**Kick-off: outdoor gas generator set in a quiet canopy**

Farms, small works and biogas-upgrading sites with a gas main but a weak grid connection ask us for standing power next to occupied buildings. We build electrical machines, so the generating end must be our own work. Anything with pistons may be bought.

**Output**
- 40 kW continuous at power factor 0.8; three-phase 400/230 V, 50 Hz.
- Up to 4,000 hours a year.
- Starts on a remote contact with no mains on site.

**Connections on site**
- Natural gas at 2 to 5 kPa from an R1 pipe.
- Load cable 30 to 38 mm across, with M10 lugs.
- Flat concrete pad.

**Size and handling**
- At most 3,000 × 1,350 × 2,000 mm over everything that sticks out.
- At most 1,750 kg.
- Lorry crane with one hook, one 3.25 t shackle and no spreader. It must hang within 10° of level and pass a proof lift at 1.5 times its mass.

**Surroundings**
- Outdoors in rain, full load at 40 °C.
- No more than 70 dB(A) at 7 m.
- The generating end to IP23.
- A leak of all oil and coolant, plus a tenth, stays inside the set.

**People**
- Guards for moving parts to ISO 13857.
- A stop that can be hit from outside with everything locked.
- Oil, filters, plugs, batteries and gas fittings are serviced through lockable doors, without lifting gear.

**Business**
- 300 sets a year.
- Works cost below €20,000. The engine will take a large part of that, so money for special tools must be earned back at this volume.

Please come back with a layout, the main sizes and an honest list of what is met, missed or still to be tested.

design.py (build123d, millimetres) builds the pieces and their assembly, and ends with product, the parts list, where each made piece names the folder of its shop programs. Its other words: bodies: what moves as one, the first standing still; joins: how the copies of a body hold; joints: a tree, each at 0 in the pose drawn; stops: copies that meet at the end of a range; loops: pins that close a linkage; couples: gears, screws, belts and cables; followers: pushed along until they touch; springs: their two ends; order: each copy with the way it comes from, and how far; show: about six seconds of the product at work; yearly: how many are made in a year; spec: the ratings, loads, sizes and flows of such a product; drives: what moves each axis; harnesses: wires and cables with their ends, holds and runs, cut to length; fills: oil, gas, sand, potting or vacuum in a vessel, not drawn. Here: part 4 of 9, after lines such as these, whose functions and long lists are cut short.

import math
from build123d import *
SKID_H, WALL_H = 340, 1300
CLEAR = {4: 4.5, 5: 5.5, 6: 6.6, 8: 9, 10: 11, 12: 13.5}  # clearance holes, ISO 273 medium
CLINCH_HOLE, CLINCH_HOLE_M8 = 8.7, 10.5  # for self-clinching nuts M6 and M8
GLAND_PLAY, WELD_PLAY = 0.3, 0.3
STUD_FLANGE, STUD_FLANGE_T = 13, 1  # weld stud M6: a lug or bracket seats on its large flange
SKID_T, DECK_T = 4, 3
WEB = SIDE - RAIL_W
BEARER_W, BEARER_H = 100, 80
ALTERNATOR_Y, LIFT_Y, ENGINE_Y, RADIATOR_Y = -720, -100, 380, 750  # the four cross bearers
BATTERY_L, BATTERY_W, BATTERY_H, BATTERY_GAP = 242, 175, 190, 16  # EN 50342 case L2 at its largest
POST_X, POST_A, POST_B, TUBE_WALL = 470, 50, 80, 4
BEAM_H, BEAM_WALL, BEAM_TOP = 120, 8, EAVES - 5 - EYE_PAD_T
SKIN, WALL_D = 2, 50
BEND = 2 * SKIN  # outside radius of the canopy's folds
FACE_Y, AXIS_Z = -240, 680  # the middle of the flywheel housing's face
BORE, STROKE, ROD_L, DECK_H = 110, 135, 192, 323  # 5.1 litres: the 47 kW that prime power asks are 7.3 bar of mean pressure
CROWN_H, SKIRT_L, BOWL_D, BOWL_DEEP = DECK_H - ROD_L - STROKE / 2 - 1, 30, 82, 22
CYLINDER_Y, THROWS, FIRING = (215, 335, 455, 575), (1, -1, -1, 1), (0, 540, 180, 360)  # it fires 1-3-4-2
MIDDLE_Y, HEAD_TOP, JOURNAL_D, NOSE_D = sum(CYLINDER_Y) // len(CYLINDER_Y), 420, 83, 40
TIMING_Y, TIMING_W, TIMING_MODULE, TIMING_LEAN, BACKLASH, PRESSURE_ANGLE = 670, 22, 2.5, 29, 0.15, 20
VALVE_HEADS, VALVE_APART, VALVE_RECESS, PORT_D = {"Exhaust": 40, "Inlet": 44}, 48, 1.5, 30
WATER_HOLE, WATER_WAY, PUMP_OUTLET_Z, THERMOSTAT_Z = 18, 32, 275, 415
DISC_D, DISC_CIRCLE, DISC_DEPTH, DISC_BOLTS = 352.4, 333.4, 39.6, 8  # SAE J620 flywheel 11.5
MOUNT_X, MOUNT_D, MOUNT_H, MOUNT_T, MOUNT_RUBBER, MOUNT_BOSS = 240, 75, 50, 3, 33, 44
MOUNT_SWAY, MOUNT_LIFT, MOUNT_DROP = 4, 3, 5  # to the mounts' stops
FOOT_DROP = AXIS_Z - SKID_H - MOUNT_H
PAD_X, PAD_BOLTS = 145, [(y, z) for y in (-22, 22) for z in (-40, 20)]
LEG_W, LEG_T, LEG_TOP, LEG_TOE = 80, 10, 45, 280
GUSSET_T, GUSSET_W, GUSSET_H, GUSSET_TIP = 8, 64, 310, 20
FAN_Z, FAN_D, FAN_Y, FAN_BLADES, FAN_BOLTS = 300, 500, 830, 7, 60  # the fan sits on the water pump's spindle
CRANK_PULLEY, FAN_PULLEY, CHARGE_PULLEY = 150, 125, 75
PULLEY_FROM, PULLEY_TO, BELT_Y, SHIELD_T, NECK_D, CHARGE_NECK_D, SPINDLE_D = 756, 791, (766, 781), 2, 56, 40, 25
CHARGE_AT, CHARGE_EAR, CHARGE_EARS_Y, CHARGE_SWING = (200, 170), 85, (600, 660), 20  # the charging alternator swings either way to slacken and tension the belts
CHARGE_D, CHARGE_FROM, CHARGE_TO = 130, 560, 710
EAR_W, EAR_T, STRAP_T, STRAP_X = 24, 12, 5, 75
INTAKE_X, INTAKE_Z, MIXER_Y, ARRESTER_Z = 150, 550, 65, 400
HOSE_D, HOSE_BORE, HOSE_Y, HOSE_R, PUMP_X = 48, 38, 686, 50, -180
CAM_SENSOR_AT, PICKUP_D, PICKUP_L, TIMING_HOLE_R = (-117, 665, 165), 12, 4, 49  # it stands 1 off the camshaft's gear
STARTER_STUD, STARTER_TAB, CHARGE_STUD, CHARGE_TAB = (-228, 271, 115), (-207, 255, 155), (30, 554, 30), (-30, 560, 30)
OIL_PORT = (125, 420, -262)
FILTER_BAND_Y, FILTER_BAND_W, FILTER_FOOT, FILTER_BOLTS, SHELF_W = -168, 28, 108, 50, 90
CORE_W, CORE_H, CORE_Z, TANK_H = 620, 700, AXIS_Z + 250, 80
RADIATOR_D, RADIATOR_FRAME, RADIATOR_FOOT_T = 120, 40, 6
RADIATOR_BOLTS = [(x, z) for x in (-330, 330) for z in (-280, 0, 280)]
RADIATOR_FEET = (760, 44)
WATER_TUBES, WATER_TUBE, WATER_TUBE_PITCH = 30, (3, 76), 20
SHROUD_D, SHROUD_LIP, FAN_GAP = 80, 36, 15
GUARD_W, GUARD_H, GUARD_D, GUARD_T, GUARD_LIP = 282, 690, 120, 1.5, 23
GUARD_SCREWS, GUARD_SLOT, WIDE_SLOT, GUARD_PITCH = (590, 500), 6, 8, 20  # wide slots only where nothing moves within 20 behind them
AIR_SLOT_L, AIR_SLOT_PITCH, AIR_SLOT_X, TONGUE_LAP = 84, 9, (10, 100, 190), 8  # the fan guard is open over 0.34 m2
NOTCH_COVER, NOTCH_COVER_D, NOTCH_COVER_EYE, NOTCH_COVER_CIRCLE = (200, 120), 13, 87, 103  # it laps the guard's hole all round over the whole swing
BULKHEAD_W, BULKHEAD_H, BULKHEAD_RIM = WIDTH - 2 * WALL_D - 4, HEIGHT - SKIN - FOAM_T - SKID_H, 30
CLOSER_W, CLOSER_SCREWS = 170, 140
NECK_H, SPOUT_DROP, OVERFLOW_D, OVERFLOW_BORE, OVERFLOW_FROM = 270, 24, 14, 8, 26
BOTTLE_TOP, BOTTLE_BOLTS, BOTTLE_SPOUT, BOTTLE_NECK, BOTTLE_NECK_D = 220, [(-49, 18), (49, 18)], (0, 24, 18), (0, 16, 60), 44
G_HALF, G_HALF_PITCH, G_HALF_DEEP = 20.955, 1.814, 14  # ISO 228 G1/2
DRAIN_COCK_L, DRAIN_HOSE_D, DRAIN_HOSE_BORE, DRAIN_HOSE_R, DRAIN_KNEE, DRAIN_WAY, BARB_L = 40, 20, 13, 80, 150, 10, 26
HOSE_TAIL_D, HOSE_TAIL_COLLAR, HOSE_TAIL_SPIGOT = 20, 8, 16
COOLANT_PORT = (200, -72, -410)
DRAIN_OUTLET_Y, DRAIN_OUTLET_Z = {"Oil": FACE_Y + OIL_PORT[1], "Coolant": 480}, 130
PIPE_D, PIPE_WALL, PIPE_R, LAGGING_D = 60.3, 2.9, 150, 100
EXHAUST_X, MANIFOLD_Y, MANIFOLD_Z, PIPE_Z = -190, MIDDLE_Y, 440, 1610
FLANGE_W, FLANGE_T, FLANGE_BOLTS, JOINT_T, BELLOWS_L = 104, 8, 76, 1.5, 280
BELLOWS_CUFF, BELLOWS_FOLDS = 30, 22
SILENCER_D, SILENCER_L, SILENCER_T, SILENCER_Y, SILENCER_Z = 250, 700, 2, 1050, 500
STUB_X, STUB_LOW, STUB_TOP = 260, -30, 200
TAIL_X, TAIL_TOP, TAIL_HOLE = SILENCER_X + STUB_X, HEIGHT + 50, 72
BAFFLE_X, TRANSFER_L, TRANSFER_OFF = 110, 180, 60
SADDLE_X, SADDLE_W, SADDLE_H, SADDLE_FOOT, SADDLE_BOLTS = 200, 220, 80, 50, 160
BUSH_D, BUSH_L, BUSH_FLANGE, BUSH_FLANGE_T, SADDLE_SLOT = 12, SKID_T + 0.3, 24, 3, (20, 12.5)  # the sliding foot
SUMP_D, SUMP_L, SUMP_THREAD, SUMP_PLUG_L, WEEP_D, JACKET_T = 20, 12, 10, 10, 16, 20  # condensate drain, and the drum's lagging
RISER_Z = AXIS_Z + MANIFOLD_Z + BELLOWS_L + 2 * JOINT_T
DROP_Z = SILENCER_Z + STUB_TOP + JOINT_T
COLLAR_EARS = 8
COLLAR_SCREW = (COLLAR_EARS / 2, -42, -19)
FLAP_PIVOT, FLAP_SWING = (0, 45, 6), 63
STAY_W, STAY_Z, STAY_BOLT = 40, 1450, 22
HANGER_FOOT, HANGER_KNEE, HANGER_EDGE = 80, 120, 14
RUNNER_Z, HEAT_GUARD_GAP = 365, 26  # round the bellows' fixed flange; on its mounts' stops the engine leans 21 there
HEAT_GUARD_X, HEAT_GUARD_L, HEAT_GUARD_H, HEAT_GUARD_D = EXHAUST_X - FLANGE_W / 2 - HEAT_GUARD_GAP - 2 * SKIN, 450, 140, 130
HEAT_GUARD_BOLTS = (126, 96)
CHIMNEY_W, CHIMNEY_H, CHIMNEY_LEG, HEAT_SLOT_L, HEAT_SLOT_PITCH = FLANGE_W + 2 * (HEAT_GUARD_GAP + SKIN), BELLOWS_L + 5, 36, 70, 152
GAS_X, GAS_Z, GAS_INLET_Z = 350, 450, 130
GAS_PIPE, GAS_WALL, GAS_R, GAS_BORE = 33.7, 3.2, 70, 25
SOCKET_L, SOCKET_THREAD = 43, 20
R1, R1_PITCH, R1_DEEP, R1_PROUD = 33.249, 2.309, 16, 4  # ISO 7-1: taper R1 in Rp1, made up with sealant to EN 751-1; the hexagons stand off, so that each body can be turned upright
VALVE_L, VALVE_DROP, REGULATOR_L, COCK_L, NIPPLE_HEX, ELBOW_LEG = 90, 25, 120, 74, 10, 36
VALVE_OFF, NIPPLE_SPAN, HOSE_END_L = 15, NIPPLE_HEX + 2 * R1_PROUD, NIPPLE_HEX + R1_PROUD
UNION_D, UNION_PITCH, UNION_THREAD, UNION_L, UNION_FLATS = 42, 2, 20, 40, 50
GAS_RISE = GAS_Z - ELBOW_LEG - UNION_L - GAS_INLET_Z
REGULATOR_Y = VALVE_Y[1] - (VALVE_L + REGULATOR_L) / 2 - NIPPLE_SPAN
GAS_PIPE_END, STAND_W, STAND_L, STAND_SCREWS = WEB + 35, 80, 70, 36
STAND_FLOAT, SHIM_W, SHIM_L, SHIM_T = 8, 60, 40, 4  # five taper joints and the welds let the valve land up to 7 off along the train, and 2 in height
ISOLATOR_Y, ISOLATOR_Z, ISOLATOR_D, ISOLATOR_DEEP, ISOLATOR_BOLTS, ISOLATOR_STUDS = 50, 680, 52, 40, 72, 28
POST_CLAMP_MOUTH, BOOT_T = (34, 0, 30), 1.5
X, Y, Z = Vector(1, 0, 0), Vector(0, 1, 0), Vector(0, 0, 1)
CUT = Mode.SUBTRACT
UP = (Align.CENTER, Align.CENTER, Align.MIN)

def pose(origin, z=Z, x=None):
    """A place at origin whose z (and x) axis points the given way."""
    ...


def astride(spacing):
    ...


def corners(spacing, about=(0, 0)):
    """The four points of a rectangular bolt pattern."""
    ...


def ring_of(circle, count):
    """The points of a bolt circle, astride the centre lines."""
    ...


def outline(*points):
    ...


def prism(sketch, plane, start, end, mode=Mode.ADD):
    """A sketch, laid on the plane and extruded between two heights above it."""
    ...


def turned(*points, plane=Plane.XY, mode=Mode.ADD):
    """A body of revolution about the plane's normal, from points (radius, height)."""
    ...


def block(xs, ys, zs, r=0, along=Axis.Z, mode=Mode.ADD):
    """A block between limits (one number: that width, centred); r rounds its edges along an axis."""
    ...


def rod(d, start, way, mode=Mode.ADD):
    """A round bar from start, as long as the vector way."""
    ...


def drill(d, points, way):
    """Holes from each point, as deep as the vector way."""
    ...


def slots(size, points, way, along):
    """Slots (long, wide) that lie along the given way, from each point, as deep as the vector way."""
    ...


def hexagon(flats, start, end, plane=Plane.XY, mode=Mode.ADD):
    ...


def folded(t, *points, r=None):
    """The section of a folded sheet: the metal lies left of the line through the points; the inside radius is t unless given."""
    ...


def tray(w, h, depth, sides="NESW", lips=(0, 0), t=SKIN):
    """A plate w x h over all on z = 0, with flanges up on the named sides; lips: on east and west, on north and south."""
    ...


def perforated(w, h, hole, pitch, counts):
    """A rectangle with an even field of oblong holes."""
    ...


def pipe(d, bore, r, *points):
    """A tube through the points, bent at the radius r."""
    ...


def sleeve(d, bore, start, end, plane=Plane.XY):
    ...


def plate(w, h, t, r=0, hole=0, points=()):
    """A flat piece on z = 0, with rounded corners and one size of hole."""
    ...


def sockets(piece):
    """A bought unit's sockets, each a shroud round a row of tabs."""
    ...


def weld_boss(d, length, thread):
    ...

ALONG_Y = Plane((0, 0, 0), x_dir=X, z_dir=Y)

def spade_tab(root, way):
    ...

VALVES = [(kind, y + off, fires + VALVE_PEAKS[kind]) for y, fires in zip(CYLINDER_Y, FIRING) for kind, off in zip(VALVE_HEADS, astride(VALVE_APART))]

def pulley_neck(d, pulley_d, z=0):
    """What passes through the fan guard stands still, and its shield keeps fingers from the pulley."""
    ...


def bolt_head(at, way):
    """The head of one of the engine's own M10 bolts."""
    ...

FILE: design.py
def make_thermostat():
    with BuildPart() as thermostat:
        rod(WATER_WAY, (0, 0, 0), Z * 2)
        rod(8, (0, 0, -22), Z * 34)
        drill(10, ring_of(20, 4), Z * 2)
    return thermostat.part


def make_ignition_coil():
    """Sits on its spark plug."""
    with BuildPart() as coil:
        rod(24, (0, 0, 0), Z * 60)
        block(36, 48, (60, 95), 6)
        sockets("Ignition coil")
    return coil.part


def make_oil_sump():
    with BuildPart() as sump:
        block(230, (150, 650), (-300, -70), 30)
        fillet(sump.edges().group_by(Axis.Z)[0], 25)
        block(270, (125, 665), (-78, -70), 10)
        rod(34, OIL_PORT, -X * G_HALF_DEEP)
        drill(G_HALF, [OIL_PORT], -X * G_HALF_DEEP)
        block(222, (154, 646), (-280, -70), 26, mode=CUT)
        hexagon(24, -310, -300, Plane((0, 420, 0)))  # drain plug
    return sump.part


def make_oil_filter():
    with BuildPart() as canister:
        rod(94, (195, 400, -70), Z * 140)
        fillet(canister.edges().group_by(Axis.Z)[0], 12)
        block((143, 240), (355, 445), (70, 100), 10)
    return canister.part


def make_dipstick():
    with BuildPart() as stick:
        block((135, 160), (305, 325), (-40, -20))
        rod(10, (152, 315, -20), Z * 270)
        with Locations(pose((152, 315, 264), X)):
            Torus(15, 3)
    return stick.part


def make_starter_motor():
    with BuildPart() as starter:
        rod(100, (-205, 125, 40), Y * 230)
        fillet(starter.edges().sort_by(Axis.Y)[-1], 12)
        rod(56, (-215, 135, 110), Y * 130)  # solenoid
        for stud in (Vector(STARTER_STUD), Vector(STARTER_STUD) + X * 26):
            rod(16, stud, -Y * 6)
            rod(8, stud, Y * 14)
    return starter.part


def make_starter_relay():
    """Comes wired on the starter: its contact carries the solenoid's 50 A from the battery stud, and the tab feeds only its coil."""
    with BuildPart() as relay:
        block((-233, -197), (215, STARTER_TAB[1]), (128, 170), 5, Axis.Y)
        add(make_starter_motor(), mode=CUT)
        spade_tab(STARTER_TAB, Y)
    return relay.part


NOTCH_COVER_SCREWS = ring_of(NOTCH_COVER_CIRCLE, 3)
CHARGE_HOLES = [(x, CHARGE_TO, z) for x, z in NOTCH_COVER_SCREWS]


def make_charging_alternator():
    """It swings on a bolt through its two lower ears; the upper ear is clamped to the strap."""
    rear, front = CHARGE_EARS_Y[0] - EAR_T, CHARGE_EARS_Y[1] + EAR_T
    with BuildPart() as case:
        rod(CHARGE_D, (0, CHARGE_FROM, 0), Y * (CHARGE_TO - CHARGE_FROM))
        fillet(case.edges().filter_by(GeomType.CIRCLE), 8)
        drill(5, CHARGE_HOLES, -Y * 14)
        for y, s in ((rear, -1), (front - EAR_T, -1), (front - EAR_T, 1)):
            block(EAR_W, (y, y + EAR_T), (0, s * (CHARGE_EAR + EAR_W / 2)), 10, Axis.Y)
        rod(10, (0, rear, -CHARGE_EAR), Y * (front - rear))
        rod(10, (0, front, CHARGE_EAR), Y * STRAP_T)
        for y, z, way in ((rear, -CHARGE_EAR, -Y), (front, -CHARGE_EAR, Y), (front + STRAP_T, CHARGE_EAR, Y)):
            bolt_head((0, y, z), way)
        pulley_neck(CHARGE_NECK_D, CHARGE_PULLEY)
        rod(17, (0, 700, 0), Y * (BELT_Y[1] - 700))
        rod(14, CHARGE_STUD, Y * 6)
        rod(6, CHARGE_STUD, -Y * 12)
        spade_tab(CHARGE_TAB, -Y)
    return case.part


def make_tension_strap():
    """From the block to the charging alternator's upper ear; its slot gives 14 of belt length either way."""
    reach = CHARGE_AT[0] - STRAP_X
    with BuildPart() as strap:
        block((-EAR_W / 2, reach + CHARGE_SWING + EAR_W / 2), (0, STRAP_T), EAR_W, 10, Axis.Y)
        slots((2 * CHARGE_SWING + CLEAR[10], CLEAR[10]), [(reach, 0, 0)], Y * STRAP_T, X)
        bolt_head((0, STRAP_T, 0), Y)
    return strap.part


def make_engine_sensor():
    with BuildPart() as sensor:
        hexagon(22, 0, 10)
        rod(18, (0, 0, 10), Z * 16)
        sockets("Engine sensor")
    return sensor.part


def make_camshaft_sensor():
    with BuildPart() as sensor:
        add(make_engine_sensor())
        rod(PICKUP_D, (0, 0, 0), -Z * PICKUP_L)
    return sensor.part


def exhaust_flange(start, bore):
    block(FLANGE_W, FLANGE_W, (start, start + FLANGE_T), 14)
    drill(bore, [(0, 0, start)], Z * FLANGE_T)
    drill(CLEAR[8], [(x, y, start) for x, y in corners((FLANGE_BOLTS, FLANGE_BOLTS))], Z * FLANGE_T)


GUARD_BOSSES = [(HEAT_GUARD_X + 2 * SKIN, y, z) for y, z in corners(HEAT_GUARD_BOLTS, (MANIFOLD_Y, RUNNER_Z))]


def make_exhaust_manifold():
    bore = PIPE_D - 2 * PIPE_WALL
    with BuildPart() as manifold:
        rod(68, (EXHAUST_X, 180, RUNNER_Z), Y * 430)
        fillet(manifold.edges().filter_by(GeomType.CIRCLE), 10)
        for y in CYLINDER_Y:
            rod(46, (-95, y, RUNNER_Z), X * (EXHAUST_X + 95))
            block((-105, -95), (y - 40, y + 40), (337, 393), 12, Axis.X)
        with Locations((EXHAUST_X, MANIFOLD_Y)):
            rod(64, (0, 0, RUNNER_Z), Z * (MANIFOLD_Z - RUNNER_Z))
            exhaust_flange(MANIFOLD_Z - FLANGE_T, bore)
            rod(bore, (0, 0, RUNNER_Z), Z * (MANIFOLD_Z - RUNNER_Z), CUT)
        for x, y, z in GUARD_BOSSES:
            rod(22, (x, y, z), X * 26)
            prism(outline((x + 4, z), (x + 26, z), (EXHAUST_X, RUNNER_Z), (x + 4, RUNNER_Z)), Plane.XZ, -y - 5, 5 - y)  # the boss's rib
        drill(8, GUARD_BOSSES, X * 20)
        rod(58, (EXHAUST_X, 190, RUNNER_Z), Y * 410, CUT)
        drill(36, [(-95, y, RUNNER_Z) for y in CYLINDER_Y], X * (EXHAUST_X + 95))
    return manifold.part


def make_intake_manifold():
    with BuildPart() as manifold:
        block((95, 190), (205, 650), (335, 410), 10, Axis.Y)
        pipe(64, 52, 60, (INTAKE_X, 260, 410), (INTAKE_X, 260, INTAKE_Z), (INTAKE_X, 180, INTAKE_Z))
        block((101, 184), (211, 644), (341, 404), 4, Axis.Y, CUT)
        rod(52, (INTAKE_X, 260, 410), -Z * 10, CUT)
        drill(PORT_D, [(95, y + VALVE_APART / 2, RUNNER_Z) for kind, y, _ in VALVES if kind == "Inlet"], X * 10)
    return manifold.part


def make_throttle_actuator():
    with BuildPart() as throttle:
        block(84, (110, 180), 84, 12, Axis.Y)
        block(70, (115, 175), (42, 120), 8)
        rod(52, (0, 110, 0), Y * 70, CUT)
        sockets("Throttle actuator")
    return throttle.part


def make_gas_mixer():
    reach = GAS_X - INTAKE_X
    with BuildPart() as mixer:
        rod(100, (0, 20, 0), Y * 90)
        pipe(40, GAS_BORE, 40, (20, MIXER_Y, 0), (reach, MIXER_Y, 0), (reach, MIXER_Y, -60))
        rod(52, (0, 20, 0), Y * 90, CUT)
        rod(GAS_BORE, (0, MIXER_Y, 0), X * 60, CUT)
    return mixer.part


def make_flame_arrester():
    length = INTAKE_Z - 60 - ARRESTER_Z
    with BuildPart() as arrester:
        hexagon(41, 0, 20)
        turned((0, 20), (20, 20), (34, 30), (34, length - 14), (20, length), (0, length))
        rod(GAS_BORE, (0, 0, 0), Z * length, CUT)
        rod(R1, (0, 0, 0), Z * R1_DEEP, CUT)
    return arrester.part


FILTER_FEET = [(x, FILTER_BAND_Y, -FILTER_FOOT) for x in astride(FILTER_BOLTS)]


def make_air_filter():
    with BuildPart() as can:
        turned((0, -320), (88, -320), (98, -305), (98, -270), (92, -270), (92, -40), (80, -25), (35, -25), (35, 20), (0, 20), plane=ALONG_Y)
        rod(70, (0, -220, 0), Z * 135)  # inlet
        with Locations((0, FILTER_BAND_Y)):  # mounting band
            rod(190, -Y * FILTER_BAND_W / 2, Y * FILTER_BAND_W)
            block(SHELF_W - 10, FILTER_BAND_W, (-FILTER_FOOT, 0), 4)
        drill(8, FILTER_FEET, Z * 16)
        turned((0, -300), (86, -300), (86, -45), (26, -35), (26, 20), (0, 20), plane=ALONG_Y, mode=CUT)
        rod(62, (0, -220, 0), Z * 135, CUT)
    return can.part


def make_ignition_module():
    """Fires the coils by the camshaft's sensor, and governs the speed with the throttle."""
    with BuildPart() as module:
        block((95, 130), (420, 490), (190, 310), 8, Axis.X)
        sockets("Ignition module")
    return module.part

def make_crankshaft():
    throw = STROKE / 2
    with BuildPart() as crank:
        rod(JOURNAL_D, (0, 95, 0), Y * (TIMING_Y - 95))
        rod(NOSE_D, (0, TIMING_Y, 0), Y * (PULLEY_FROM - TIMING_Y))
        for y, s in zip(CYLINDER_Y, THROWS):
            block(100, (y - 20, y + 20), 100, mode=CUT)
            rod(69, (0, y - 20, s * throw), Y * 40)
            for start in (y - 46.9, y + 20):
                rod(88, (0, start, s * (throw - 12)), Y * 26.9)  # web
                rod(130, (0, start, -s * 26), Y * 26.9)  # counterweight
    return crank.part


def make_flywheel():
    with BuildPart() as flywheel:
        turned((0, 66), (90, 66), (100, DISC_DEPTH), (DISC_D / 2, DISC_DEPTH), (DISC_D / 2, 30), (190, 30), (190, 78), (200, 78), (200, 95), (0, 95), plane=ALONG_Y)
        drill(10, [(x, DISC_DEPTH, z) for x, z in ring_of(DISC_CIRCLE, DISC_BOLTS)], Y * 24)
    return flywheel.part


def make_connecting_rod():
    """Origin in the big end."""
    with BuildPart() as link:
        with BuildSketch(Plane.XZ):
            Circle(46)
            Polygon((-16, 0), (16, 0), (12, ROD_L), (-12, ROD_L), align=None)
            with Locations((0, ROD_L)):
                Circle(27)
                Circle(20.03, mode=CUT)
            Circle(34.54, mode=CUT)
        extrude(amount=19.8, both=True)
    return link.part


def make_piston():
    """With its pin, which is the origin."""
    with BuildPart() as piston:
        rod(BORE - 0.12, (0, 0, -SKIRT_L), Z * (SKIRT_L + CROWN_H))
        block(76, 40, (-SKIRT_L, 30), 8, mode=CUT)
        rod(40, (0, -20, 0), Y * 40)
        rod(BOWL_D, (0, 0, CROWN_H), -Z * BOWL_DEEP, CUT)  # bowl, for 11 to 1
    return piston.part


def belt_section(r):
    """An A section, 13 x 8, whose pitch line lies at the radius r."""
    low = 6.5 - 8 * math.tan(math.radians(20))
    return [(r + 3.3, -6.5), (r + 3.3, 6.5), (r - 4.7, low), (r - 4.7, -low)]


def pulley(d):
    root = 6.5 - 11 * math.tan(math.radians(20))
    rod(d + 6.6, (0, PULLEY_FROM, 0), Y * (PULLEY_TO - PULLEY_FROM))
    for y in BELT_Y:
        turned((d / 2 + 3.3, y - 6.5), (d / 2 + 5, y), (d / 2 + 3.3, y + 6.5), (d / 2 - 7.7, y + root), (d / 2 - 7.7, y - root), plane=ALONG_Y, mode=CUT)


def make_crank_pulley():
    with BuildPart() as wheel:
        pulley(CRANK_PULLEY)
    return wheel.part


def make_fan_pulley():
    """With the water pump's spindle."""
    with BuildPart() as wheel:
        pulley(FAN_PULLEY)
        rod(80, (0, PULLEY_TO, 0), Y * (FAN_Y - PULLEY_TO))
        rod(SPINDLE_D + 10, (0, PULLEY_FROM, 0), -Y * (SHIELD_T - 0.1))
        rod(SPINDLE_D, (0, HOSE_Y, 0), Y * (PULLEY_FROM - HOSE_Y))
        drill(8, [(x, FAN_Y, z) for x, z in ring_of(FAN_BOLTS, 4)], -Y * 20)
    return wheel.part


def make_charging_pulley():
    with BuildPart() as wheel:
        pulley(CHARGE_PULLEY)
        rod(17.05, (0, PULLEY_FROM, 0), Y * (BELT_Y[1] - PULLEY_FROM + 0.1), CUT)
    return wheel.part


def make_fan_belt():
    """Round the pulleys of crank, charging alternator and fan; x points from the crank to the fan."""
    wheels = [(Vector(0, 0), CRANK_PULLEY / 2), (Vector(CHARGE_AT[::-1]), CHARGE_PULLEY / 2), (Vector(FAN_Z, 0), FAN_PULLEY / 2)]
    spans = list(zip(wheels, wheels[1:] + wheels[:1]))
    outward = [(b - a).normalized().rotate(Axis.Z, math.degrees(math.acos((r - s) / (b - a).length))) for (a, r), (b, s) in spans]
    with BuildPart() as belt:
        with BuildLine() as pitch_line:
            for ((a, r), (b, s)), m, n in zip(spans, outward, outward[1:] + outward[:1]):
                Line(a + m * r, b + m * s)
                ThreePointArc(b + m * s, b + (m + n).normalized() * s, b + n * s)
        with BuildSketch(Plane(outward[0] * CRANK_PULLEY / 2, x_dir=outward[0], z_dir=outward[0].cross(Z))):
            Polygon(*belt_section(0), align=None)
        sweep(path=pitch_line.wire())
    return belt.part


def make_cooling_fan():
    """A pusher fan; z is the way of the air."""
    with BuildPart() as blade:
        for r, chord, angle in ((70, 62, 40), (FAN_D / 2 - 6, 104, 24)):
            with BuildSketch(Plane.YZ.offset(r)):
                with Locations((0, 24)):
                    Rectangle(chord, 4, rotation=angle)
        loft()
    with BuildPart() as fan:
        rod(170, (0, 0, 0), Z * 48)
        with PolarLocations(0, FAN_BLADES):
            add(blade.part)
        rod(158, (0, 0, 4), Z * 44, CUT)
        drill(CLEAR[8], ring_of(FAN_BOLTS, 4), Z * 4)
    return fan.part


def make_engine_leg():
    """From the block's pad down to a rubber mount; origin on the pad at the crankshaft's height."""
    with BuildPart() as leg:
        prism(folded(LEG_T, (0, LEG_TOP), (0, -FOOT_DROP), (LEG_TOE - PAD_X, -FOOT_DROP), r=1.5 * LEG_T), Plane.XZ, -LEG_W / 2, LEG_W / 2)
        drill(CLEAR[12], [(0, y, z) for y, z in PAD_BOLTS], X * LEG_T)
        drill(CLEAR[12], [(MOUNT_X - PAD_X, 0, -FOOT_DROP)], Z * LEG_T)
    return leg.part


def make_leg_gusset():
    """Runs up between the pad's bolts."""
    snipe = 1.5 * LEG_T
    with BuildPart() as gusset:
        with BuildSketch():
            Polygon((snipe, 0), (GUSSET_W, 0), (GUSSET_W, GUSSET_TIP), (GUSSET_TIP, GUSSET_H), (0, GUSSET_H), (0, snipe), align=None)
        extrude(amount=GUSSET_T / 2, both=True)
    return gusset.part


def make_mount_lower_plate():
    """A cup whose rolled-in lip holds the upper plate captive, and stops it in every direction."""
    bore, mouth, top = MOUNT_D / 2 + MOUNT_SWAY, MOUNT_BOSS / 2 + MOUNT_SWAY, MOUNT_H - MOUNT_DROP
    with BuildPart() as steel:
        turned((0, 0), (bore + MOUNT_T, 0), (bore + MOUNT_T, top), (mouth, top), (mouth, top - MOUNT_T), (bore, top - MOUNT_T), (bore, MOUNT_T), (0, MOUNT_T))
        shank(12, 37)
    return steel.part


def make_mount_rubber():
    with BuildPart() as rubber:
        rod(MOUNT_D, (0, 0, MOUNT_T), Z * MOUNT_RUBBER)
    return rubber.part


def make_mount_upper_plate():
    with BuildPart() as steel:
        rod(MOUNT_D, (0, 0, MOUNT_T + MOUNT_RUBBER), Z * MOUNT_T)
        rod(MOUNT_BOSS, (0, 0, MOUNT_H), -Z * (MOUNT_DROP + MOUNT_T + MOUNT_LIFT))
        rod(12, (0, 0, MOUNT_H), -Z * 12, CUT)
    return steel.part


# ======== Cooling: the radiator's origin is the middle of its core

TANK_Z, NECK_TOP = (CORE_H + TANK_H) / 2, CORE_H / 2 + TANK_H + NECK_H
BOTTLE = pose((CORE_W / 2 + RADIATOR_FRAME, 0, BOTTLE_TOP), X, Y)
BOTTLE_HOLES = [(BOTTLE * Pos(p)).position for p in BOTTLE_BOLTS]


def water_tubes():
    """The flat bores that lead from the top tank through the core to the bottom tank."""
    with GridLocations(WATER_TUBE_PITCH, 0, WATER_TUBES, 1):
        block(*WATER_TUBE, CORE_H + TANK_H, mode=CUT)


def make_radiator():
    """Tanks, side frames and feet."""
    floor = SKID_H - CORE_Z
    with BuildPart() as radiator:
        for s, x in ((1, 0), (-1, PUMP_X)):
            block((s * CORE_W / 2, s * (CORE_W / 2 + RADIATOR_FRAME)), RADIATOR_D, (floor, CORE_H / 2 + TANK_H))
            block((s * CORE_W / 2, s * (RADIATOR_FEET[0] / 2 + 25)), BEARER_W - 16, (floor, floor + RADIATOR_FOOT_T))
            block((s * (CORE_W / 2 + 3), s * CORE_W), RADIATOR_D - 44, (floor + RADIATOR_FOOT_T, CORE_H), mode=CUT)
            with Locations((0, 0, s * TANK_Z)):
                block(CORE_W, RADIATOR_D, TANK_H, 6, Axis.X)
                rod(HOSE_BORE, (x, 0, 0), -Y * (RADIATOR_D / 2 + 45))
                block(CORE_W - 4, RADIATOR_D - 4, TANK_H - 4, 4, Axis.X, CUT)
                rod(HOSE_BORE - 4, (x, 0, 0), -Y * (RADIATOR_D / 2 + 45), CUT)
        for s in (-1, 1):
            drill(8, [(x, s * RADIATOR_D / 2, z) for x, z in RADIATOR_BOLTS], -Y * s * 22)
        rod(44, (0, 0, NECK_TOP), -Z * NECK_H)  # filler neck, up to the hatch in the roof
        rod(OVERFLOW_BORE, (0, 0, NECK_TOP - SPOUT_DROP), X * (OVERFLOW_FROM + 22))
        rod(OVERFLOW_BORE - 2, (0, 0, NECK_TOP - SPOUT_DROP), X * (OVERFLOW_FROM + 22), CUT)
        rod(34, COOLANT_PORT, Y * G_HALF_DEEP)
        drill(G_HALF, [COOLANT_PORT], Y * G_HALF_DEEP)
        drill(6, BOTTLE_HOLES, -X * 15)
        rod(34, (0, 0, TANK_Z), Z * (NECK_TOP - TANK_Z), CUT)
        water_tubes()
        drill(CLEAR[10], [(x, y, floor) for x, y in corners(RADIATOR_FEET)], Z * RADIATOR_FOOT_T)
    return radiator.part


def make_radiator_core():
    """Flat tubes between the tanks; one fin in fifty is drawn."""
    with BuildPart() as core:
        prism(perforated(CORE_W, CORE_H, (15, 138), (WATER_TUBE_PITCH, 140), (WATER_TUBES + 1, 5)), Plane.XZ, -40, 40)
        water_tubes()
    return core.part


def make_radiator_cap():
    with BuildPart() as cap:
        rod(56, (0, 0, -12), Z * 18)
        block(80, 18, (0, 6), 6)
        rod(44, (0, 0, -12), Z * 12, CUT)
    return cap.part


HOSE_RUN = RADIATOR_Y - RADIATOR_D / 2 - 8 - FACE_Y - HOSE_Y
TOP_HOSE_Z, BOTTOM_HOSE_Z = AXIS_Z + 452, AXIS_Z + 58


def coolant_hose(rise):
    with BuildPart() as hose:
        pipe(HOSE_D, HOSE_BORE, HOSE_R, (0, 0, 0), (0, 0, rise), (0, HOSE_RUN, rise))
    return hose.part


def make_top_hose():
    return coolant_hose(CORE_Z + TANK_Z - TOP_HOSE_Z)


def make_bottom_hose():
    return coolant_hose(CORE_Z - TANK_Z - BOTTOM_HOSE_Z)


def make_hose_clip(d):
    with BuildPart() as clip:
        sleeve(d + 1.4, d - 0.2, -6, 6)
        block((d / 2 + 0.2, d / 2 + 10), min(d, 22), 12, 3, Axis.Y)  # worm housing
    return clip.part


def make_recovery_bottle():
    """Takes what the hot coolant pushes past the cap, and gives it back on cooling. It hangs from y = 0."""
    x, y, z = BOTTLE_SPOUT
    with BuildPart() as bottle:
        block(110, (-220, 0), (0, 90), 12, Axis.Y)
        block(80, (-4, 8), (0, 4))
        block(116, (6, 30), (0, 4), 5)
        rod(2 * OVERFLOW_BORE, (x, 0, z), Y * y)
        rod(BOTTLE_NECK_D, BOTTLE_NECK, -Y * BOTTLE_NECK[1])
        rod(OVERFLOW_BORE, BOTTLE_SPOUT, Y * 22)
        block(106, (-218, -2), (2, 88), 10, Axis.Y, CUT)
        rod(OVERFLOW_BORE, (x, 0, z), -Y * 210)  # dip tube
        rod(OVERFLOW_BORE - 2, (x, y + 22, z), -Y * (y + 232), CUT)
        rod(BOTTLE_NECK_D - 6, BOTTLE_NECK, -Y * (BOTTLE_NECK[1] + 2), CUT)
        drill(CLEAR[6], BOTTLE_BOLTS, Z * 4)
    return bottle.part


def make_bottle_cap():
    with BuildPart() as cap:
        rod(BOTTLE_NECK_D + 5, (0, 0, -12), Z * 14)
        rod(BOTTLE_NECK_D, (0, 0, -12), Z * 12, CUT)
        Hole(1)  # vent
    return cap.part


def make_overflow_hose():
    spout, level = (BOTTLE * Pos(BOTTLE_SPOUT)).position, NECK_TOP - SPOUT_DROP
    with BuildPart() as hose:
        pipe(OVERFLOW_D, OVERFLOW_BORE, HOSE_R, (OVERFLOW_FROM, 0, level), (spout.X, 0, level), spout)
    return hose.part


DRAIN_COCKS = {"Oil": (Vector(0, FACE_Y, AXIS_Z) + OIL_PORT, X), "Coolant": (Vector(0, RADIATOR_Y, CORE_Z) + COOLANT_PORT, -Y)}


def make_drain_cock_body():
    """Its G1/2 thread points to -z, its hose barb to +z."""
    with BuildPart() as body:
        hexagon(24, 0, DRAIN_COCK_L)
        rod(G_HALF, (0, 0, 0), -Z * (G_HALF_DEEP - 2))
        rod(DRAIN_HOSE_BORE, (0, 0, DRAIN_COCK_L), Z * BARB_L)
        Hole(DRAIN_WAY / 2)
        with Locations((0, 0, DRAIN_COCK_L / 2)):
            Sphere(8.1, mode=CUT)
            rod(6.1, (0, 0, 0), X * 12, CUT)
    return body.part


def make_drain_cock_lever():
    with BuildPart() as lever:
        Sphere(8)
        rod(6, (0, 0, 0), X * 16)
        rod(DRAIN_WAY, (0, -8, 0), Y * 16, CUT)
        block((12, 22), (-7, 24), 12, 4, Axis.X)
    return lever.part


def make_drain_hose(liquid):
    """From the cock down into the skid and out to the right-hand rail; origin on the cock's seat."""
    seat, way = DRAIN_COCKS[liquid]
    outlet = Vector(WEB - HOSE_TAIL_COLLAR, DRAIN_OUTLET_Y[liquid], DRAIN_OUTLET_Z) - seat
    knee = way * (-outlet.Y or DRAIN_KNEE)
    with BuildPart() as hose:
        pipe(DRAIN_HOSE_D, DRAIN_HOSE_BORE, DRAIN_HOSE_R, way * DRAIN_COCK_L, knee, knee + Z * outlet.Z, outlet)
    return hose.part


HOSE_TAIL_LINE = [(DRAIN_HOSE_BORE / 2 - 0.7, HOSE_TAIL_COLLAR + BARB_L), (DRAIN_HOSE_BORE / 2, HOSE_TAIL_COLLAR + BARB_L - 4), (DRAIN_HOSE_BORE / 2, HOSE_TAIL_COLLAR),
                  (HOSE_TAIL_D / 2, HOSE_TAIL_COLLAR), (HOSE_TAIL_D / 2, 0), (HOSE_TAIL_SPIGOT / 2, 0), (HOSE_TAIL_SPIGOT / 2, 1 - SKID_T)]


def make_hose_tail():
    """Welded into the rail's web from inside, in line with a drain socket."""
    with BuildPart() as tail:
        turned((0, HOSE_TAIL_COLLAR + BARB_L), *HOSE_TAIL_LINE, (0, 1 - SKID_T))
        Hole(DRAIN_WAY / 2 - 0.5)
    return tail.part


def make_fan_shroud():
    """Built on the face toward the engine, y up."""
    with BuildPart() as shroud:
        tray(CORE_W, CORE_H, SHROUD_D, lips=(-SHROUD_LIP, 0))
        drill(FAN_D + 2 * FAN_GAP, [(0, AXIS_Z + FAN_Z - CORE_Z)], Z * SKIN)
        drill(CLEAR[8], [(x, y, SHROUD_D) for x, y in RADIATOR_BOLTS], -Z * SKIN)
        drill(CLINCH_HOLE, corners(GUARD_SCREWS), Z * SKIN)
    return shroud.part


def fan_guard(notches):
    """Half of the slotted box round fan and belts, on x > 0; notches (height, width, reach) let the pulleys' necks through."""
    with Locations((GUARD_W / 2 + 0.5, 0)):
        tray(GUARD_W - 1, GUARD_H, GUARD_D, "NES", (-GUARD_LIP, 0), GUARD_T)
    rows, deep = [AIR_SLOT_PITCH * k for k in range(-36, 37)], (AIR_SLOT_PITCH, GUARD_D - AIR_SLOT_PITCH)
    free = lambda x, y: all(abs(y - at) > wide / 2 + GUARD_SLOT or x > reach for at, wide, reach in notches)
    with Locations([(x, y) for x in AIR_SLOT_X for y in rows if free(x, y)]):
        block((0, AIR_SLOT_L), GUARD_SLOT, (0, GUARD_T), mode=CUT)
    with Locations([(GUARD_W, y) for y in rows]):
        block((-GUARD_T, 0), GUARD_SLOT, deep, mode=CUT)
    with Locations([(AIR_SLOT_PITCH * k, s * GUARD_H / 2) for s, first in ((1, 1), (-1, 6)) for k in range(first, 30)]):  # blank under the crank's pulley
        block(GUARD_SLOT, 2 * GUARD_T, deep, mode=CUT)
    for at, wide, reach in notches:
        with Locations((0, at)):
            block(2 * reach, wide, (0, GUARD_T), wide / 2 - 1, mode=CUT)
    drill(CLEAR[6], [(x, y, GUARD_D) for x, y in corners(GUARD_SCREWS) if x > 0], -Z * GUARD_T)


SHAFT_NOTCHES = [(AXIS_Z + z - CORE_Z, NECK_D + 2 * FAN_GAP, NECK_D / 2 + FAN_GAP) for z in (0, FAN_Z)]
CHARGE_NOTCH = AXIS_Z + CHARGE_AT[1] - CORE_Z, CHARGE_NECK_D + 2 * FAN_GAP, CHARGE_AT[0] + CHARGE_SWING + CHARGE_NECK_D / 2 + FAN_GAP


def make_left_fan_guard():
    with BuildPart() as guard:
        fan_guard(SHAFT_NOTCHES)
    return guard.part


def make_right_fan_guard():
    with BuildPart() as guard:
        fan_guard([*SHAFT_NOTCHES, CHARGE_NOTCH])
        mirror(about=Plane.YZ, mode=Mode.REPLACE)
    return guard.part


def make_guard_tongue():
    """Welded to the left half, it closes the notch by which the right half slides past the charging alternator."""
    wide, reach = CHARGE_NOTCH[1], CHARGE_AT[0] - CHARGE_SWING
    with BuildPart() as tongue:
        block((-reach, TONGUE_LAP), wide + 2 * TONGUE_LAP, (0, GUARD_T), 3)
        drill(wide, [(-reach, 0)], Z * GUARD_T)
    return tongue.part


def make_notch_cover():
    """It swings with the charging alternator and covers the fan guard's hole; its rim stands 7 off the guard, which lets the engine shake and no finger in."""
    with BuildPart() as cover:
        tray(*NOTCH_COVER, NOTCH_COVER_D, t=GUARD_T)
        drill(NOTCH_COVER_EYE, [(0, 0)], Z * GUARD_T)
        drill(CLEAR[5], NOTCH_COVER_SCREWS, Z * GUARD_T)
    return cover.part


PIPE_SLOT_Y = PIPE_Z - SKID_H - BULKHEAD_H / 2
CLOSER_H = BULKHEAD_H / 2 - PIPE_SLOT_Y
CLOSER_HOLES = [(x, CLOSER_H / 2) for x in astride(CLOSER_SCREWS)]


def make_bulkhead():
    """Keeps the hot air from coming back to the engine. Built on the face toward the radiator, so that x is mirrored."""
    core = CORE_Z - SKID_H - BULKHEAD_H / 2
    with BuildPart() as wall:
        tray(BULKHEAD_W, BULKHEAD_H, BULKHEAD_RIM, "ESW")
        with Locations((0, core)):
            block(CORE_W, CORE_H, (0, SKIN), 5, mode=CUT)
            drill(CLEAR[8], RADIATOR_BOLTS, Z * SKIN)
        with Locations((-EXHAUST_X, PIPE_SLOT_Y)):
            drill(LAGGING_D + 4, [(0, 0)], Z * SKIN)
            block(LAGGING_D + 4, (0, CLOSER_H), (0, SKIN), mode=CUT)
            drill(CLEAR[6], CLOSER_HOLES, Z * SKIN)
        drill(CLEAR[8], [(-TAIL_X, STAY_Z + STAY_BOLT - SKID_H - BULKHEAD_H / 2)], Z * SKIN)
    return wall.part


def make_bulkhead_closer():
    with BuildPart() as closer:
        block(CLOSER_W, (0, CLOSER_H), (0, SKIN), 3)
        drill(LAGGING_D + 4, [(0, 0)], Z * SKIN)
        drill(CLEAR[6], CLOSER_HOLES, Z * SKIN)
    return closer.part


# ======== Exhaust

PIPE_BORE = PIPE_D - 2 * PIPE_WALL


def exhaust_run(d, bore, short):
    """Up from the bellows, over the radiator and down to the silencer."""
    run, rise = SILENCER_Y - FACE_Y - MANIFOLD_Y, PIPE_Z - RISER_Z
    with BuildPart() as tube:
        pipe(d, bore, PIPE_R, (0, 0, short), (0, 0, rise), (0, run, rise), (0, run, DROP_Z - RISER_Z + short))
    return tube.part


def make_exhaust_pipe():
    return exhaust_run(PIPE_D, PIPE_BORE, 0)


def make_exhaust_lagging():
    return exhaust_run(LAGGING_D, PIPE_D, 50)


def exhaust_tube(length):
    with BuildPart() as tube:
        sleeve(PIPE_D, PIPE_BORE, 0, length)
    return tube.part


def make_tail_pipe():
    return exhaust_tube(TAIL_TOP - DROP_Z)


def make_tail_pipe_stay():
    """From the bulkhead to the pipe; it lies flat, so that it bends as the pipe grows."""
    reach = SILENCER_Y - RADIATOR_Y - RADIATOR_D / 2 - SKIN
    with BuildPart() as stay:
        prism(folded(DECK_T, (0, STAY_W), (0, 0), (reach - PIPE_D / 4, 0)), Plane.YZ, -STAY_W / 2, STAY_W / 2)
        drill(PIPE_D + WELD_PLAY, [(0, reach)], Z * DECK_T)
        drill(CLEAR[8], [(0, 0, STAY_BOLT)], Y * DECK_T)
    return stay.part


def make_silencer_stub():
    return exhaust_tube(STUB_TOP - STUB_LOW)


def make_silencer_tube():
    return exhaust_tube(TRANSFER_L)


def make_exhaust_flange():
    with BuildPart() as flat:
        exhaust_flange(0, PIPE_D + WELD_PLAY)
    return flat.part


def make_exhaust_gasket():
    with BuildPart() as gasket:
        add(plate(FLANGE_W, FLANGE_W, JOINT_T, 14, CLEAR[8], corners((FLANGE_BOLTS, FLANGE_BOLTS))))
        Hole(PIPE_BORE / 2)
    return gasket.part


HANGER_STUDS = [(x, LIFT_Y + POST_B / 2 - FACE_Y - MANIFOLD_Y, BEAM_TOP - BEAM_H / 2 - RISER_Z - FLANGE_T) for x in astride(FLANGE_BOLTS)]


def make_exhaust_hanger():
    """Hangs the pipe's flange from the lifting beam, so that the bellows carries no weight; its knees give as the pipe grows."""
    _, beam, high = Vector(HANGER_STUDS[0]) + Y * STUD_FLANGE_T
    with BuildPart() as hanger:
        section = folded(DECK_T, (beam, high + HANGER_EDGE), (beam, HANGER_KNEE), (-HANGER_FOOT, 0), (HANGER_EDGE - FLANGE_BOLTS / 2, 0))
        prism(section, Plane.YZ, *astride(FLANGE_W))
        drill(PIPE_D + 4, [(0, -HANGER_EDGE)], Z * DECK_T)
        drill(CLEAR[8], [(x, -FLANGE_BOLTS / 2) for x in astride(FLANGE_BOLTS)], Z * DECK_T)
        drill(CLEAR[6], HANGER_STUDS, Y * (STUD_FLANGE_T + DECK_T))
    return hanger.part


def heat_slots(columns, rows, y=0):
    """Slots through a heat guard's web."""
    with BuildSketch(mode=Mode.PRIVATE) as slots:
        with Locations((0, y)), GridLocations(HEAT_SLOT_PITCH, GUARD_PITCH, columns, rows):
            Rectangle(HEAT_SLOT_L, WIDE_SLOT)
    extrude(slots.sketch, SKIN, mode=CUT)


def make_manifold_guard():
    """Keeps hands and the loom from the manifold; its top flange is notched round the chimney and welded to it."""
    half = HEAT_GUARD_H / 2
    with BuildPart() as guard:
        tray(HEAT_GUARD_L, HEAT_GUARD_H, HEAT_GUARD_D, "NS")
        block(CHIMNEY_W + 2 * WELD_PLAY, (half - BEND - SKIN, half), (0, HEAT_GUARD_D), mode=CUT)
        heat_slots(3, 6)
        drill(CLEAR[8], corners(HEAT_GUARD_BOLTS), Z * SKIN)
    return guard.part


def make_bellows_guard():
    """A chimney round three sides of the bellows. Its web and two legs run down inside the manifold's guard to both rows of bolts; origin between these."""
    half = HEAT_GUARD_H / 2
    foot, top = BEND + 1 - half, half + CHIMNEY_H
    with BuildPart() as guard:
        with Locations((0, (foot + top) / 2)):
            tray(CHIMNEY_W, top - foot, HEAT_GUARD_D - SKIN, "EW")
        block(2 * CHIMNEY_W, (-HEAT_GUARD_H, half - 20), (CHIMNEY_LEG, 2 * HEAT_GUARD_D), 40, Axis.X, CUT)  # round the manifold
        heat_slots(1, 6)
        heat_slots(1, 13, top - CHIMNEY_H / 2)
        drill(CLEAR[8], corners(HEAT_GUARD_BOLTS), Z * SKIN)
    return guard.part


def make_exhaust_bellows():
    folds = [(PIPE_D / 2 + 8 * (k % 2), BELLOWS_CUFF + k * (BELLOWS_L / 2 - BELLOWS_CUFF) / BELLOWS_FOLDS) for k in range(2 * BELLOWS_FOLDS + 1)]
    with BuildPart() as bellows:
        turned((PIPE_BORE / 2, 0), (PIPE_D / 2, 0), *folds, (PIPE_D / 2, BELLOWS_L), (PIPE_BORE / 2, BELLOWS_L))
        for start in (0, BELLOWS_L - FLANGE_T):
            exhaust_flange(start, PIPE_BORE)
    return bellows.part


def make_silencer_shell():
    """Three chambers in a rolled drum that lies along x."""
    with BuildPart() as shell:
        sleeve(SILENCER_D, SILENCER_D - 2 * SILENCER_T, -SILENCER_L / 2, SILENCER_L / 2, Plane.YZ)
        drill(PIPE_D + WELD_PLAY, [(-STUB_X, 0), (STUB_X, 0)], Z * SILENCER_D)
        drill(CLEAR[SUMP_THREAD], [(0, 0)], -Z * SILENCER_D)
    return shell.part


def make_silencer_end():
    with BuildPart() as disc:
        Cylinder(SILENCER_D / 2 - SILENCER_T - 0.1, DECK_T)
    return disc.part


def make_silencer_baffle():
    with BuildPart() as disc:
        add(make_silencer_end())
        with Locations((TRANSFER_OFF, 0)):
            Hole((PIPE_D + WELD_PLAY) / 2)
        with Locations((0, SILENCER_T - SILENCER_D / 2)):
            Hole(WEEP_D / 2)  # condensate runs on to the drain
    return disc.part


SADDLE_HOLES = [(SADDLE_FOOT / 2 + 5, y) for y in astride(SADDLE_BOLTS)]


def make_silencer_saddle():
    with BuildPart() as saddle:
        prism(folded(SKID_T, (0, SADDLE_H), (0, 0), (SADDLE_FOOT, 0)), Plane.XZ, -SADDLE_W / 2, SADDLE_W / 2)
        rod(SILENCER_D, (0, 0, SILENCER_Z - SKID_H), X * SKID_T, CUT)
        drill(CLEAR[8], SADDLE_HOLES, Z * SKID_T)
    return saddle.part


def make_sliding_saddle():
    """At the outlet end: it slides under two bushes as the drum grows by 2.3."""
    with BuildPart() as saddle:
        add(make_silencer_saddle())
        slots(SADDLE_SLOT, SADDLE_HOLES, Z * SKID_T, X)
    return saddle.part


def make_saddle_bush():
    with BuildPart() as bush:
        sleeve(BUSH_D, 8.4, 0, BUSH_L)
        sleeve(BUSH_FLANGE, 8.4, BUSH_L, BUSH_L + BUSH_FLANGE_T)
    return bush.part


def make_condensate_socket():
    return weld_boss(SUMP_D, SUMP_L, SUMP_THREAD)


def make_condensate_plug():
    with BuildPart() as plug:
        rod(SUMP_D - 3, (0, 0, 0), Z * 2)
        hexagon(13, 2, 7)
        shank(SUMP_THREAD, SUMP_PLUG_L)
    return plug.part


def make_silencer_lagging():
    """Keeps the drum's heat from the foam; it is cut out round stubs, saddles and drain."""
    with BuildPart() as jacket:
        rod(SILENCER_D + 2 * JACKET_T, (-SILENCER_L / 2 - JACKET_T, 0, 0), X * (SILENCER_L + 2 * JACKET_T))
        fillet(jacket.edges().filter_by(GeomType.CIRCLE), JACKET_T)
        rod(SILENCER_D, (-SILENCER_L / 2, 0, 0), X * SILENCER_L, CUT)
        drill(PIPE_D + 2, [(-STUB_X, 0), (STUB_X, 0)], Z * SILENCER_D)
        with Locations([(x, 0, SKID_H - SILENCER_Z) for x in astride(2 * SADDLE_X + SKID_T)]):
            block(2 * SKID_T, SADDLE_W + 4, (0, SADDLE_H + 2), mode=CUT)
        block(3 * SUMP_D, 6 * SUMP_D, (-SILENCER_D, 0), 10, mode=CUT)
    return jacket.part


def make_rain_cap_collar():
    """Origin in the middle of the tail pipe's mouth."""
    with BuildPart() as collar:
        sleeve(PIPE_D + 5, PIPE_D, -32, -6)
        block(COLLAR_EARS, (-52, -PIPE_D / 2 - 1), (-32, -6))
        block(3, (-52, 0), (-32, -6), mode=CUT)
        drill(CLEAR[6], [COLLAR_SCREW], -X * COLLAR_EARS)
        block(10, (PIPE_D / 2 + 1, 51), (-28, -10))
        block(10, (39, 51), (-28, 6))
        rod(12, Vector(FLAP_PIVOT) - X * 5, X * 10)
        rod(6, Vector(FLAP_PIVOT) - X * 9, X * 18)
    return collar.part


def make_rain_cap_flap():
    with BuildPart() as flap:
        rod(PIPE_D + 12, (0, 0, 0), Z * 1.5)
        for s in (-1, 1):
            block((s * 5.2, s * 8), (0, 80), (1, 13))  # arms and counterweight
        block(16, (68, 80), (1, 13))
        rod(6.2, Vector(FLAP_PIVOT) - X * 9, X * 18, CUT)
    return flap.part


# ======== Gas train: the fittings lie along their own x

def make_gas_inlet_pipe():
    with BuildPart() as tube:
        pipe(GAS_PIPE, GAS_PIPE - 2 * GAS_WALL, GAS_R, (GAS_PIPE_END - GAS_X, 0, 0), (0, 0, 0), (0, 0, GAS_RISE))
    return tube.part


def make_gas_inlet_socket():
    """The site's gas pipe screws into its Rp1 thread, ISO 7-1."""
    with BuildPart() as socket:
        sleeve(40, GAS_PIPE - 2 * GAS_WALL, 0, SOCKET_L, Plane.YZ)
        rod(R1, (SOCKET_L, 0, 0), -X * SOCKET_THREAD, CUT)
    return socket.part


def make_gas_union_tail():
    """Welded on the inlet pipe; origin on its seat."""
    with BuildPart() as tail:
        sleeve(GAS_PIPE, GAS_BORE, -UNION_L, 0)
        sleeve(UNION_D, GAS_BORE, -UNION_THREAD - 4, 0)
    return tail.part


def make_gas_elbow():
    """By its union nut the train comes off whole, without being turned; the nut is drawn as one with it."""
    with BuildPart() as elbow:
        hexagon(UNION_FLATS, -ELBOW_LEG - UNION_THREAD, 6 - ELBOW_LEG)
        rod(UNION_D, (0, 0, -ELBOW_LEG), -Z * UNION_THREAD, CUT)
        rod(GAS_BORE, (0, 0, -ELBOW_LEG), Z * 6, CUT)
        pipe(GAS_PIPE, GAS_BORE, 24, (0, 0, -ELBOW_LEG), (0, 0, 0), (ELBOW_LEG - R1_PROUD, 0, 0))
        sleeve(R1, GAS_BORE, ELBOW_LEG - R1_PROUD, ELBOW_LEG + R1_DEEP - 2, Plane.YZ)
    return elbow.part


def make_gas_nipple():
    reach = NIPPLE_SPAN / 2 + R1_DEEP - 2
    with BuildPart() as nipple:
        hexagon(36, -NIPPLE_HEX / 2, NIPPLE_HEX / 2, Plane.YZ)
        rod(R1, (-reach, 0, 0), X * 2 * reach)
        rod(GAS_BORE, (-reach, 0, 0), X * 2 * reach, CUT)
    return nipple.part


def gas_ports(length):
    """A hexagon with an Rp1 female thread at each end, and the passage between them."""
    for s in (-1, 1):
        hexagon(40, s * length / 2, s * (length / 2 - R1_DEEP - 2), Plane.YZ)
        rod(R1, (s * length / 2, 0, 0), -X * s * R1_DEEP, CUT)
    rod(GAS_BORE, (-length / 2, 0, 0), X * length, CUT)


def make_gas_cock_body():
    with BuildPart() as body:
        rod(42, (-20, 0, 0), X * 40)
        rod(17, (0, 0, 0), Z * 37.6)
        gas_ports(COCK_L)
        Sphere(17.65, mode=CUT)
        rod(10.2, (0, 0, 0), Z * 40, CUT)
    return body.part


def make_gas_cock_lever():
    with BuildPart() as lever:
        Sphere(17.5)
        rod(10, (0, 0, 0), Z * 46)
        rod(GAS_BORE, (-20, 0, 0), X * 40, CUT)
        prism(folded(3, (-10, 38), (13, 38), (30, 53), (115, 53)), Plane.XZ, -9.5, 9.5)
        hexagon(16, 41, 46)
    return lever.part


def make_gas_filter():
    with BuildPart() as body:
        block(56, 70, (-24, 44), 10)
        block(62, 76, (44, 50), 10)
        gas_ports(VALVE_L)
    return body.part


def make_gas_solenoid_valve():
    with BuildPart() as body:
        block(56, 64, (-VALVE_DROP, 32), 8)
        gas_ports(VALVE_L)
        drill(6, [(0, s * STAND_SCREWS / 2, -VALVE_DROP) for s in (-1, 1)], Z * 12)
    return body.part


def make_gas_valve_coil():
    with BuildPart() as coil:
        rod(54, (0, 0, 32), Z * 65)
        fillet(coil.edges().sort_by(Axis.Z)[-1], 5)
        block(28, (20, 55), (52, 80), 3, Axis.Y)
        sockets("Gas valve coil")
    return coil.part


def make_gas_regulator():
    with BuildPart() as body:
        block(86, 60, (-32, 28), 12)
        turned((0, 28), (30, 28), (62, 42), (68, 42), (68, 50), (62, 50), (20, 66), (17, 130), (0, 130))  # diaphragm case and spring tower
        gas_ports(REGULATOR_L)
    return body.part


GAS_HOSE_RUN, GAS_HOSE_RISE = REGULATOR_Y - REGULATOR_L / 2 - FACE_Y - MIXER_Y, AXIS_Z + ARRESTER_Z - GAS_Z


def make_gas_hose():
    with BuildPart() as hose:
        pipe(35, GAS_BORE, 180, (HOSE_END_L, 0, 0), (GAS_HOSE_RUN, 0, 0), (GAS_HOSE_RUN, 0, GAS_HOSE_RISE - HOSE_END_L))
    return hose.part


def make_gas_hose_end():
    """A swivelling R1 male end with its crimped ferrule; the thread points to -z."""
    with BuildPart() as end:
        hexagon(41, R1_PROUD, HOSE_END_L)
        rod(R1, (0, 0, R1_PROUD), -Z * (R1_PROUD + R1_DEEP - 2))
        sleeve(40, 35, HOSE_END_L, HOSE_END_L + 30)
        Hole(GAS_BORE / 2)
    return end.part


def make_gas_valve_stand():
    """Its slots take the valve where the train's joints bring it; sideways the train swivels on its union."""
    with BuildPart() as stand:
        tray(STAND_L, STAND_W, GAS_Z - VALVE_DROP - SHIM_T - SKID_H, "NS", t=DECK_T)
        slots((2 * STAND_FLOAT + CLEAR[6], CLEAR[6]), [(x, VALVE_OFF) for x in astride(STAND_SCREWS)], Z * DECK_T, Y)
    return stand.part


def make_gas_valve_shim():
    """Picked from 2 to 6 thick to fill the gap that the tightened union leaves under the valve."""
    with BuildPart() as shim:
        block(SHIM_W, SHIM_L, (0, SHIM_T), 2)
        slots((SHIM_L + CLEAR[6], CLEAR[6]), [(x, SHIM_L / 2) for x in astride(STAND_SCREWS)], Z * SHIM_T, Y)
    return shim.part


# ======== Bought electrics: the face that they sit on is z = 0

BATTERY_POSTS = {19.5: (-95, -58), 17.9: (95, -58)}  # EN 50342 taper posts, plus and minus


def make_battery():
    with BuildPart() as battery:
        block(BATTERY_L, BATTERY_W, (0, BATTERY_H), 8)
        chamfer(battery.edges().group_by(Axis.Z)[0], 3)
        for d, (x, y) in BATTERY_POSTS.items():
            with Locations((x, y, BATTERY_H - 22)):
                block(60, 64, (0, 22), mode=CUT)
                Cone(d / 2, d / 2 - 17 / 18, 17, align=UP)
    return battery.part

def make_post_clamp(d):
    """A slit collar with its pinch bolt, and the cable's barrel along x; origin at the post's foot."""
    reach, _, level = POST_CLAMP_MOUTH
    with BuildPart() as clamp:
        rod(28, (0, 0, 2), Z * 14)
        block((-27, 0), 14, (2, 16))
        block((10, 22), 14, (2, level))
        rod(16, POST_CLAMP_MOUTH, X * (10 - reach))
        rod(7.5, POST_CLAMP_MOUTH, -X * 18, CUT)
        Cone(d / 2, d / 2 - 17 / 18, 17, align=UP, mode=CUT)
        block((-27, 0), 2, (2, 16), mode=CUT)
        rod(6, (-20, -7, 9), Y * 14)
        for s in (-1, 1):
            hexagon(10, s * 7, s * 12, Plane((-20, 0, 9), z_dir=Y))
    return clamp.part


def make_post_boot():
    """Clips over a post clamp, so that no tool can bridge it to the frame."""
    reach, _, level = POST_CLAMP_MOUTH
    with BuildPart() as boot:
        block((-28 - BOOT_T, reach - 4), 28 + 2 * BOOT_T, (1, level + 8 + BOOT_T), 3)
        fillet(boot.edges().group_by(Axis.Z)[-1], 2)
        block((-28, reach - 4 - BOOT_T), 28, (1, level + 8), mode=CUT)
        block((0, reach), 16, (1, level + 8), mode=CUT)
    return boot.part


def make_isolator_body():
    with BuildPart() as body:
        block(ISOLATOR_BOLTS + 18, 60, (0, 5), 10)
        rod(ISOLATOR_D, (0, 0, 14), -Z * (ISOLATOR_DEEP + 14))
        rod(12.1, (0, 0, 14), -Z * 14, CUT)
        for y in astride(ISOLATOR_STUDS):
            rod(10, (0, y, -ISOLATOR_DEEP), -Z * 16)
        drill(CLEAR[6], [(x, 0) for x in astride(ISOLATOR_BOLTS)], Z * 5)
    return body.part


def make_isolator_knob():
    with BuildPart() as knob:
        rod(12, (0, 0, 0), Z * 14)
        rod(46, (0, 0, 14), Z * 5)
        block(12, 50, (19, 36), 5)
    return knob.part
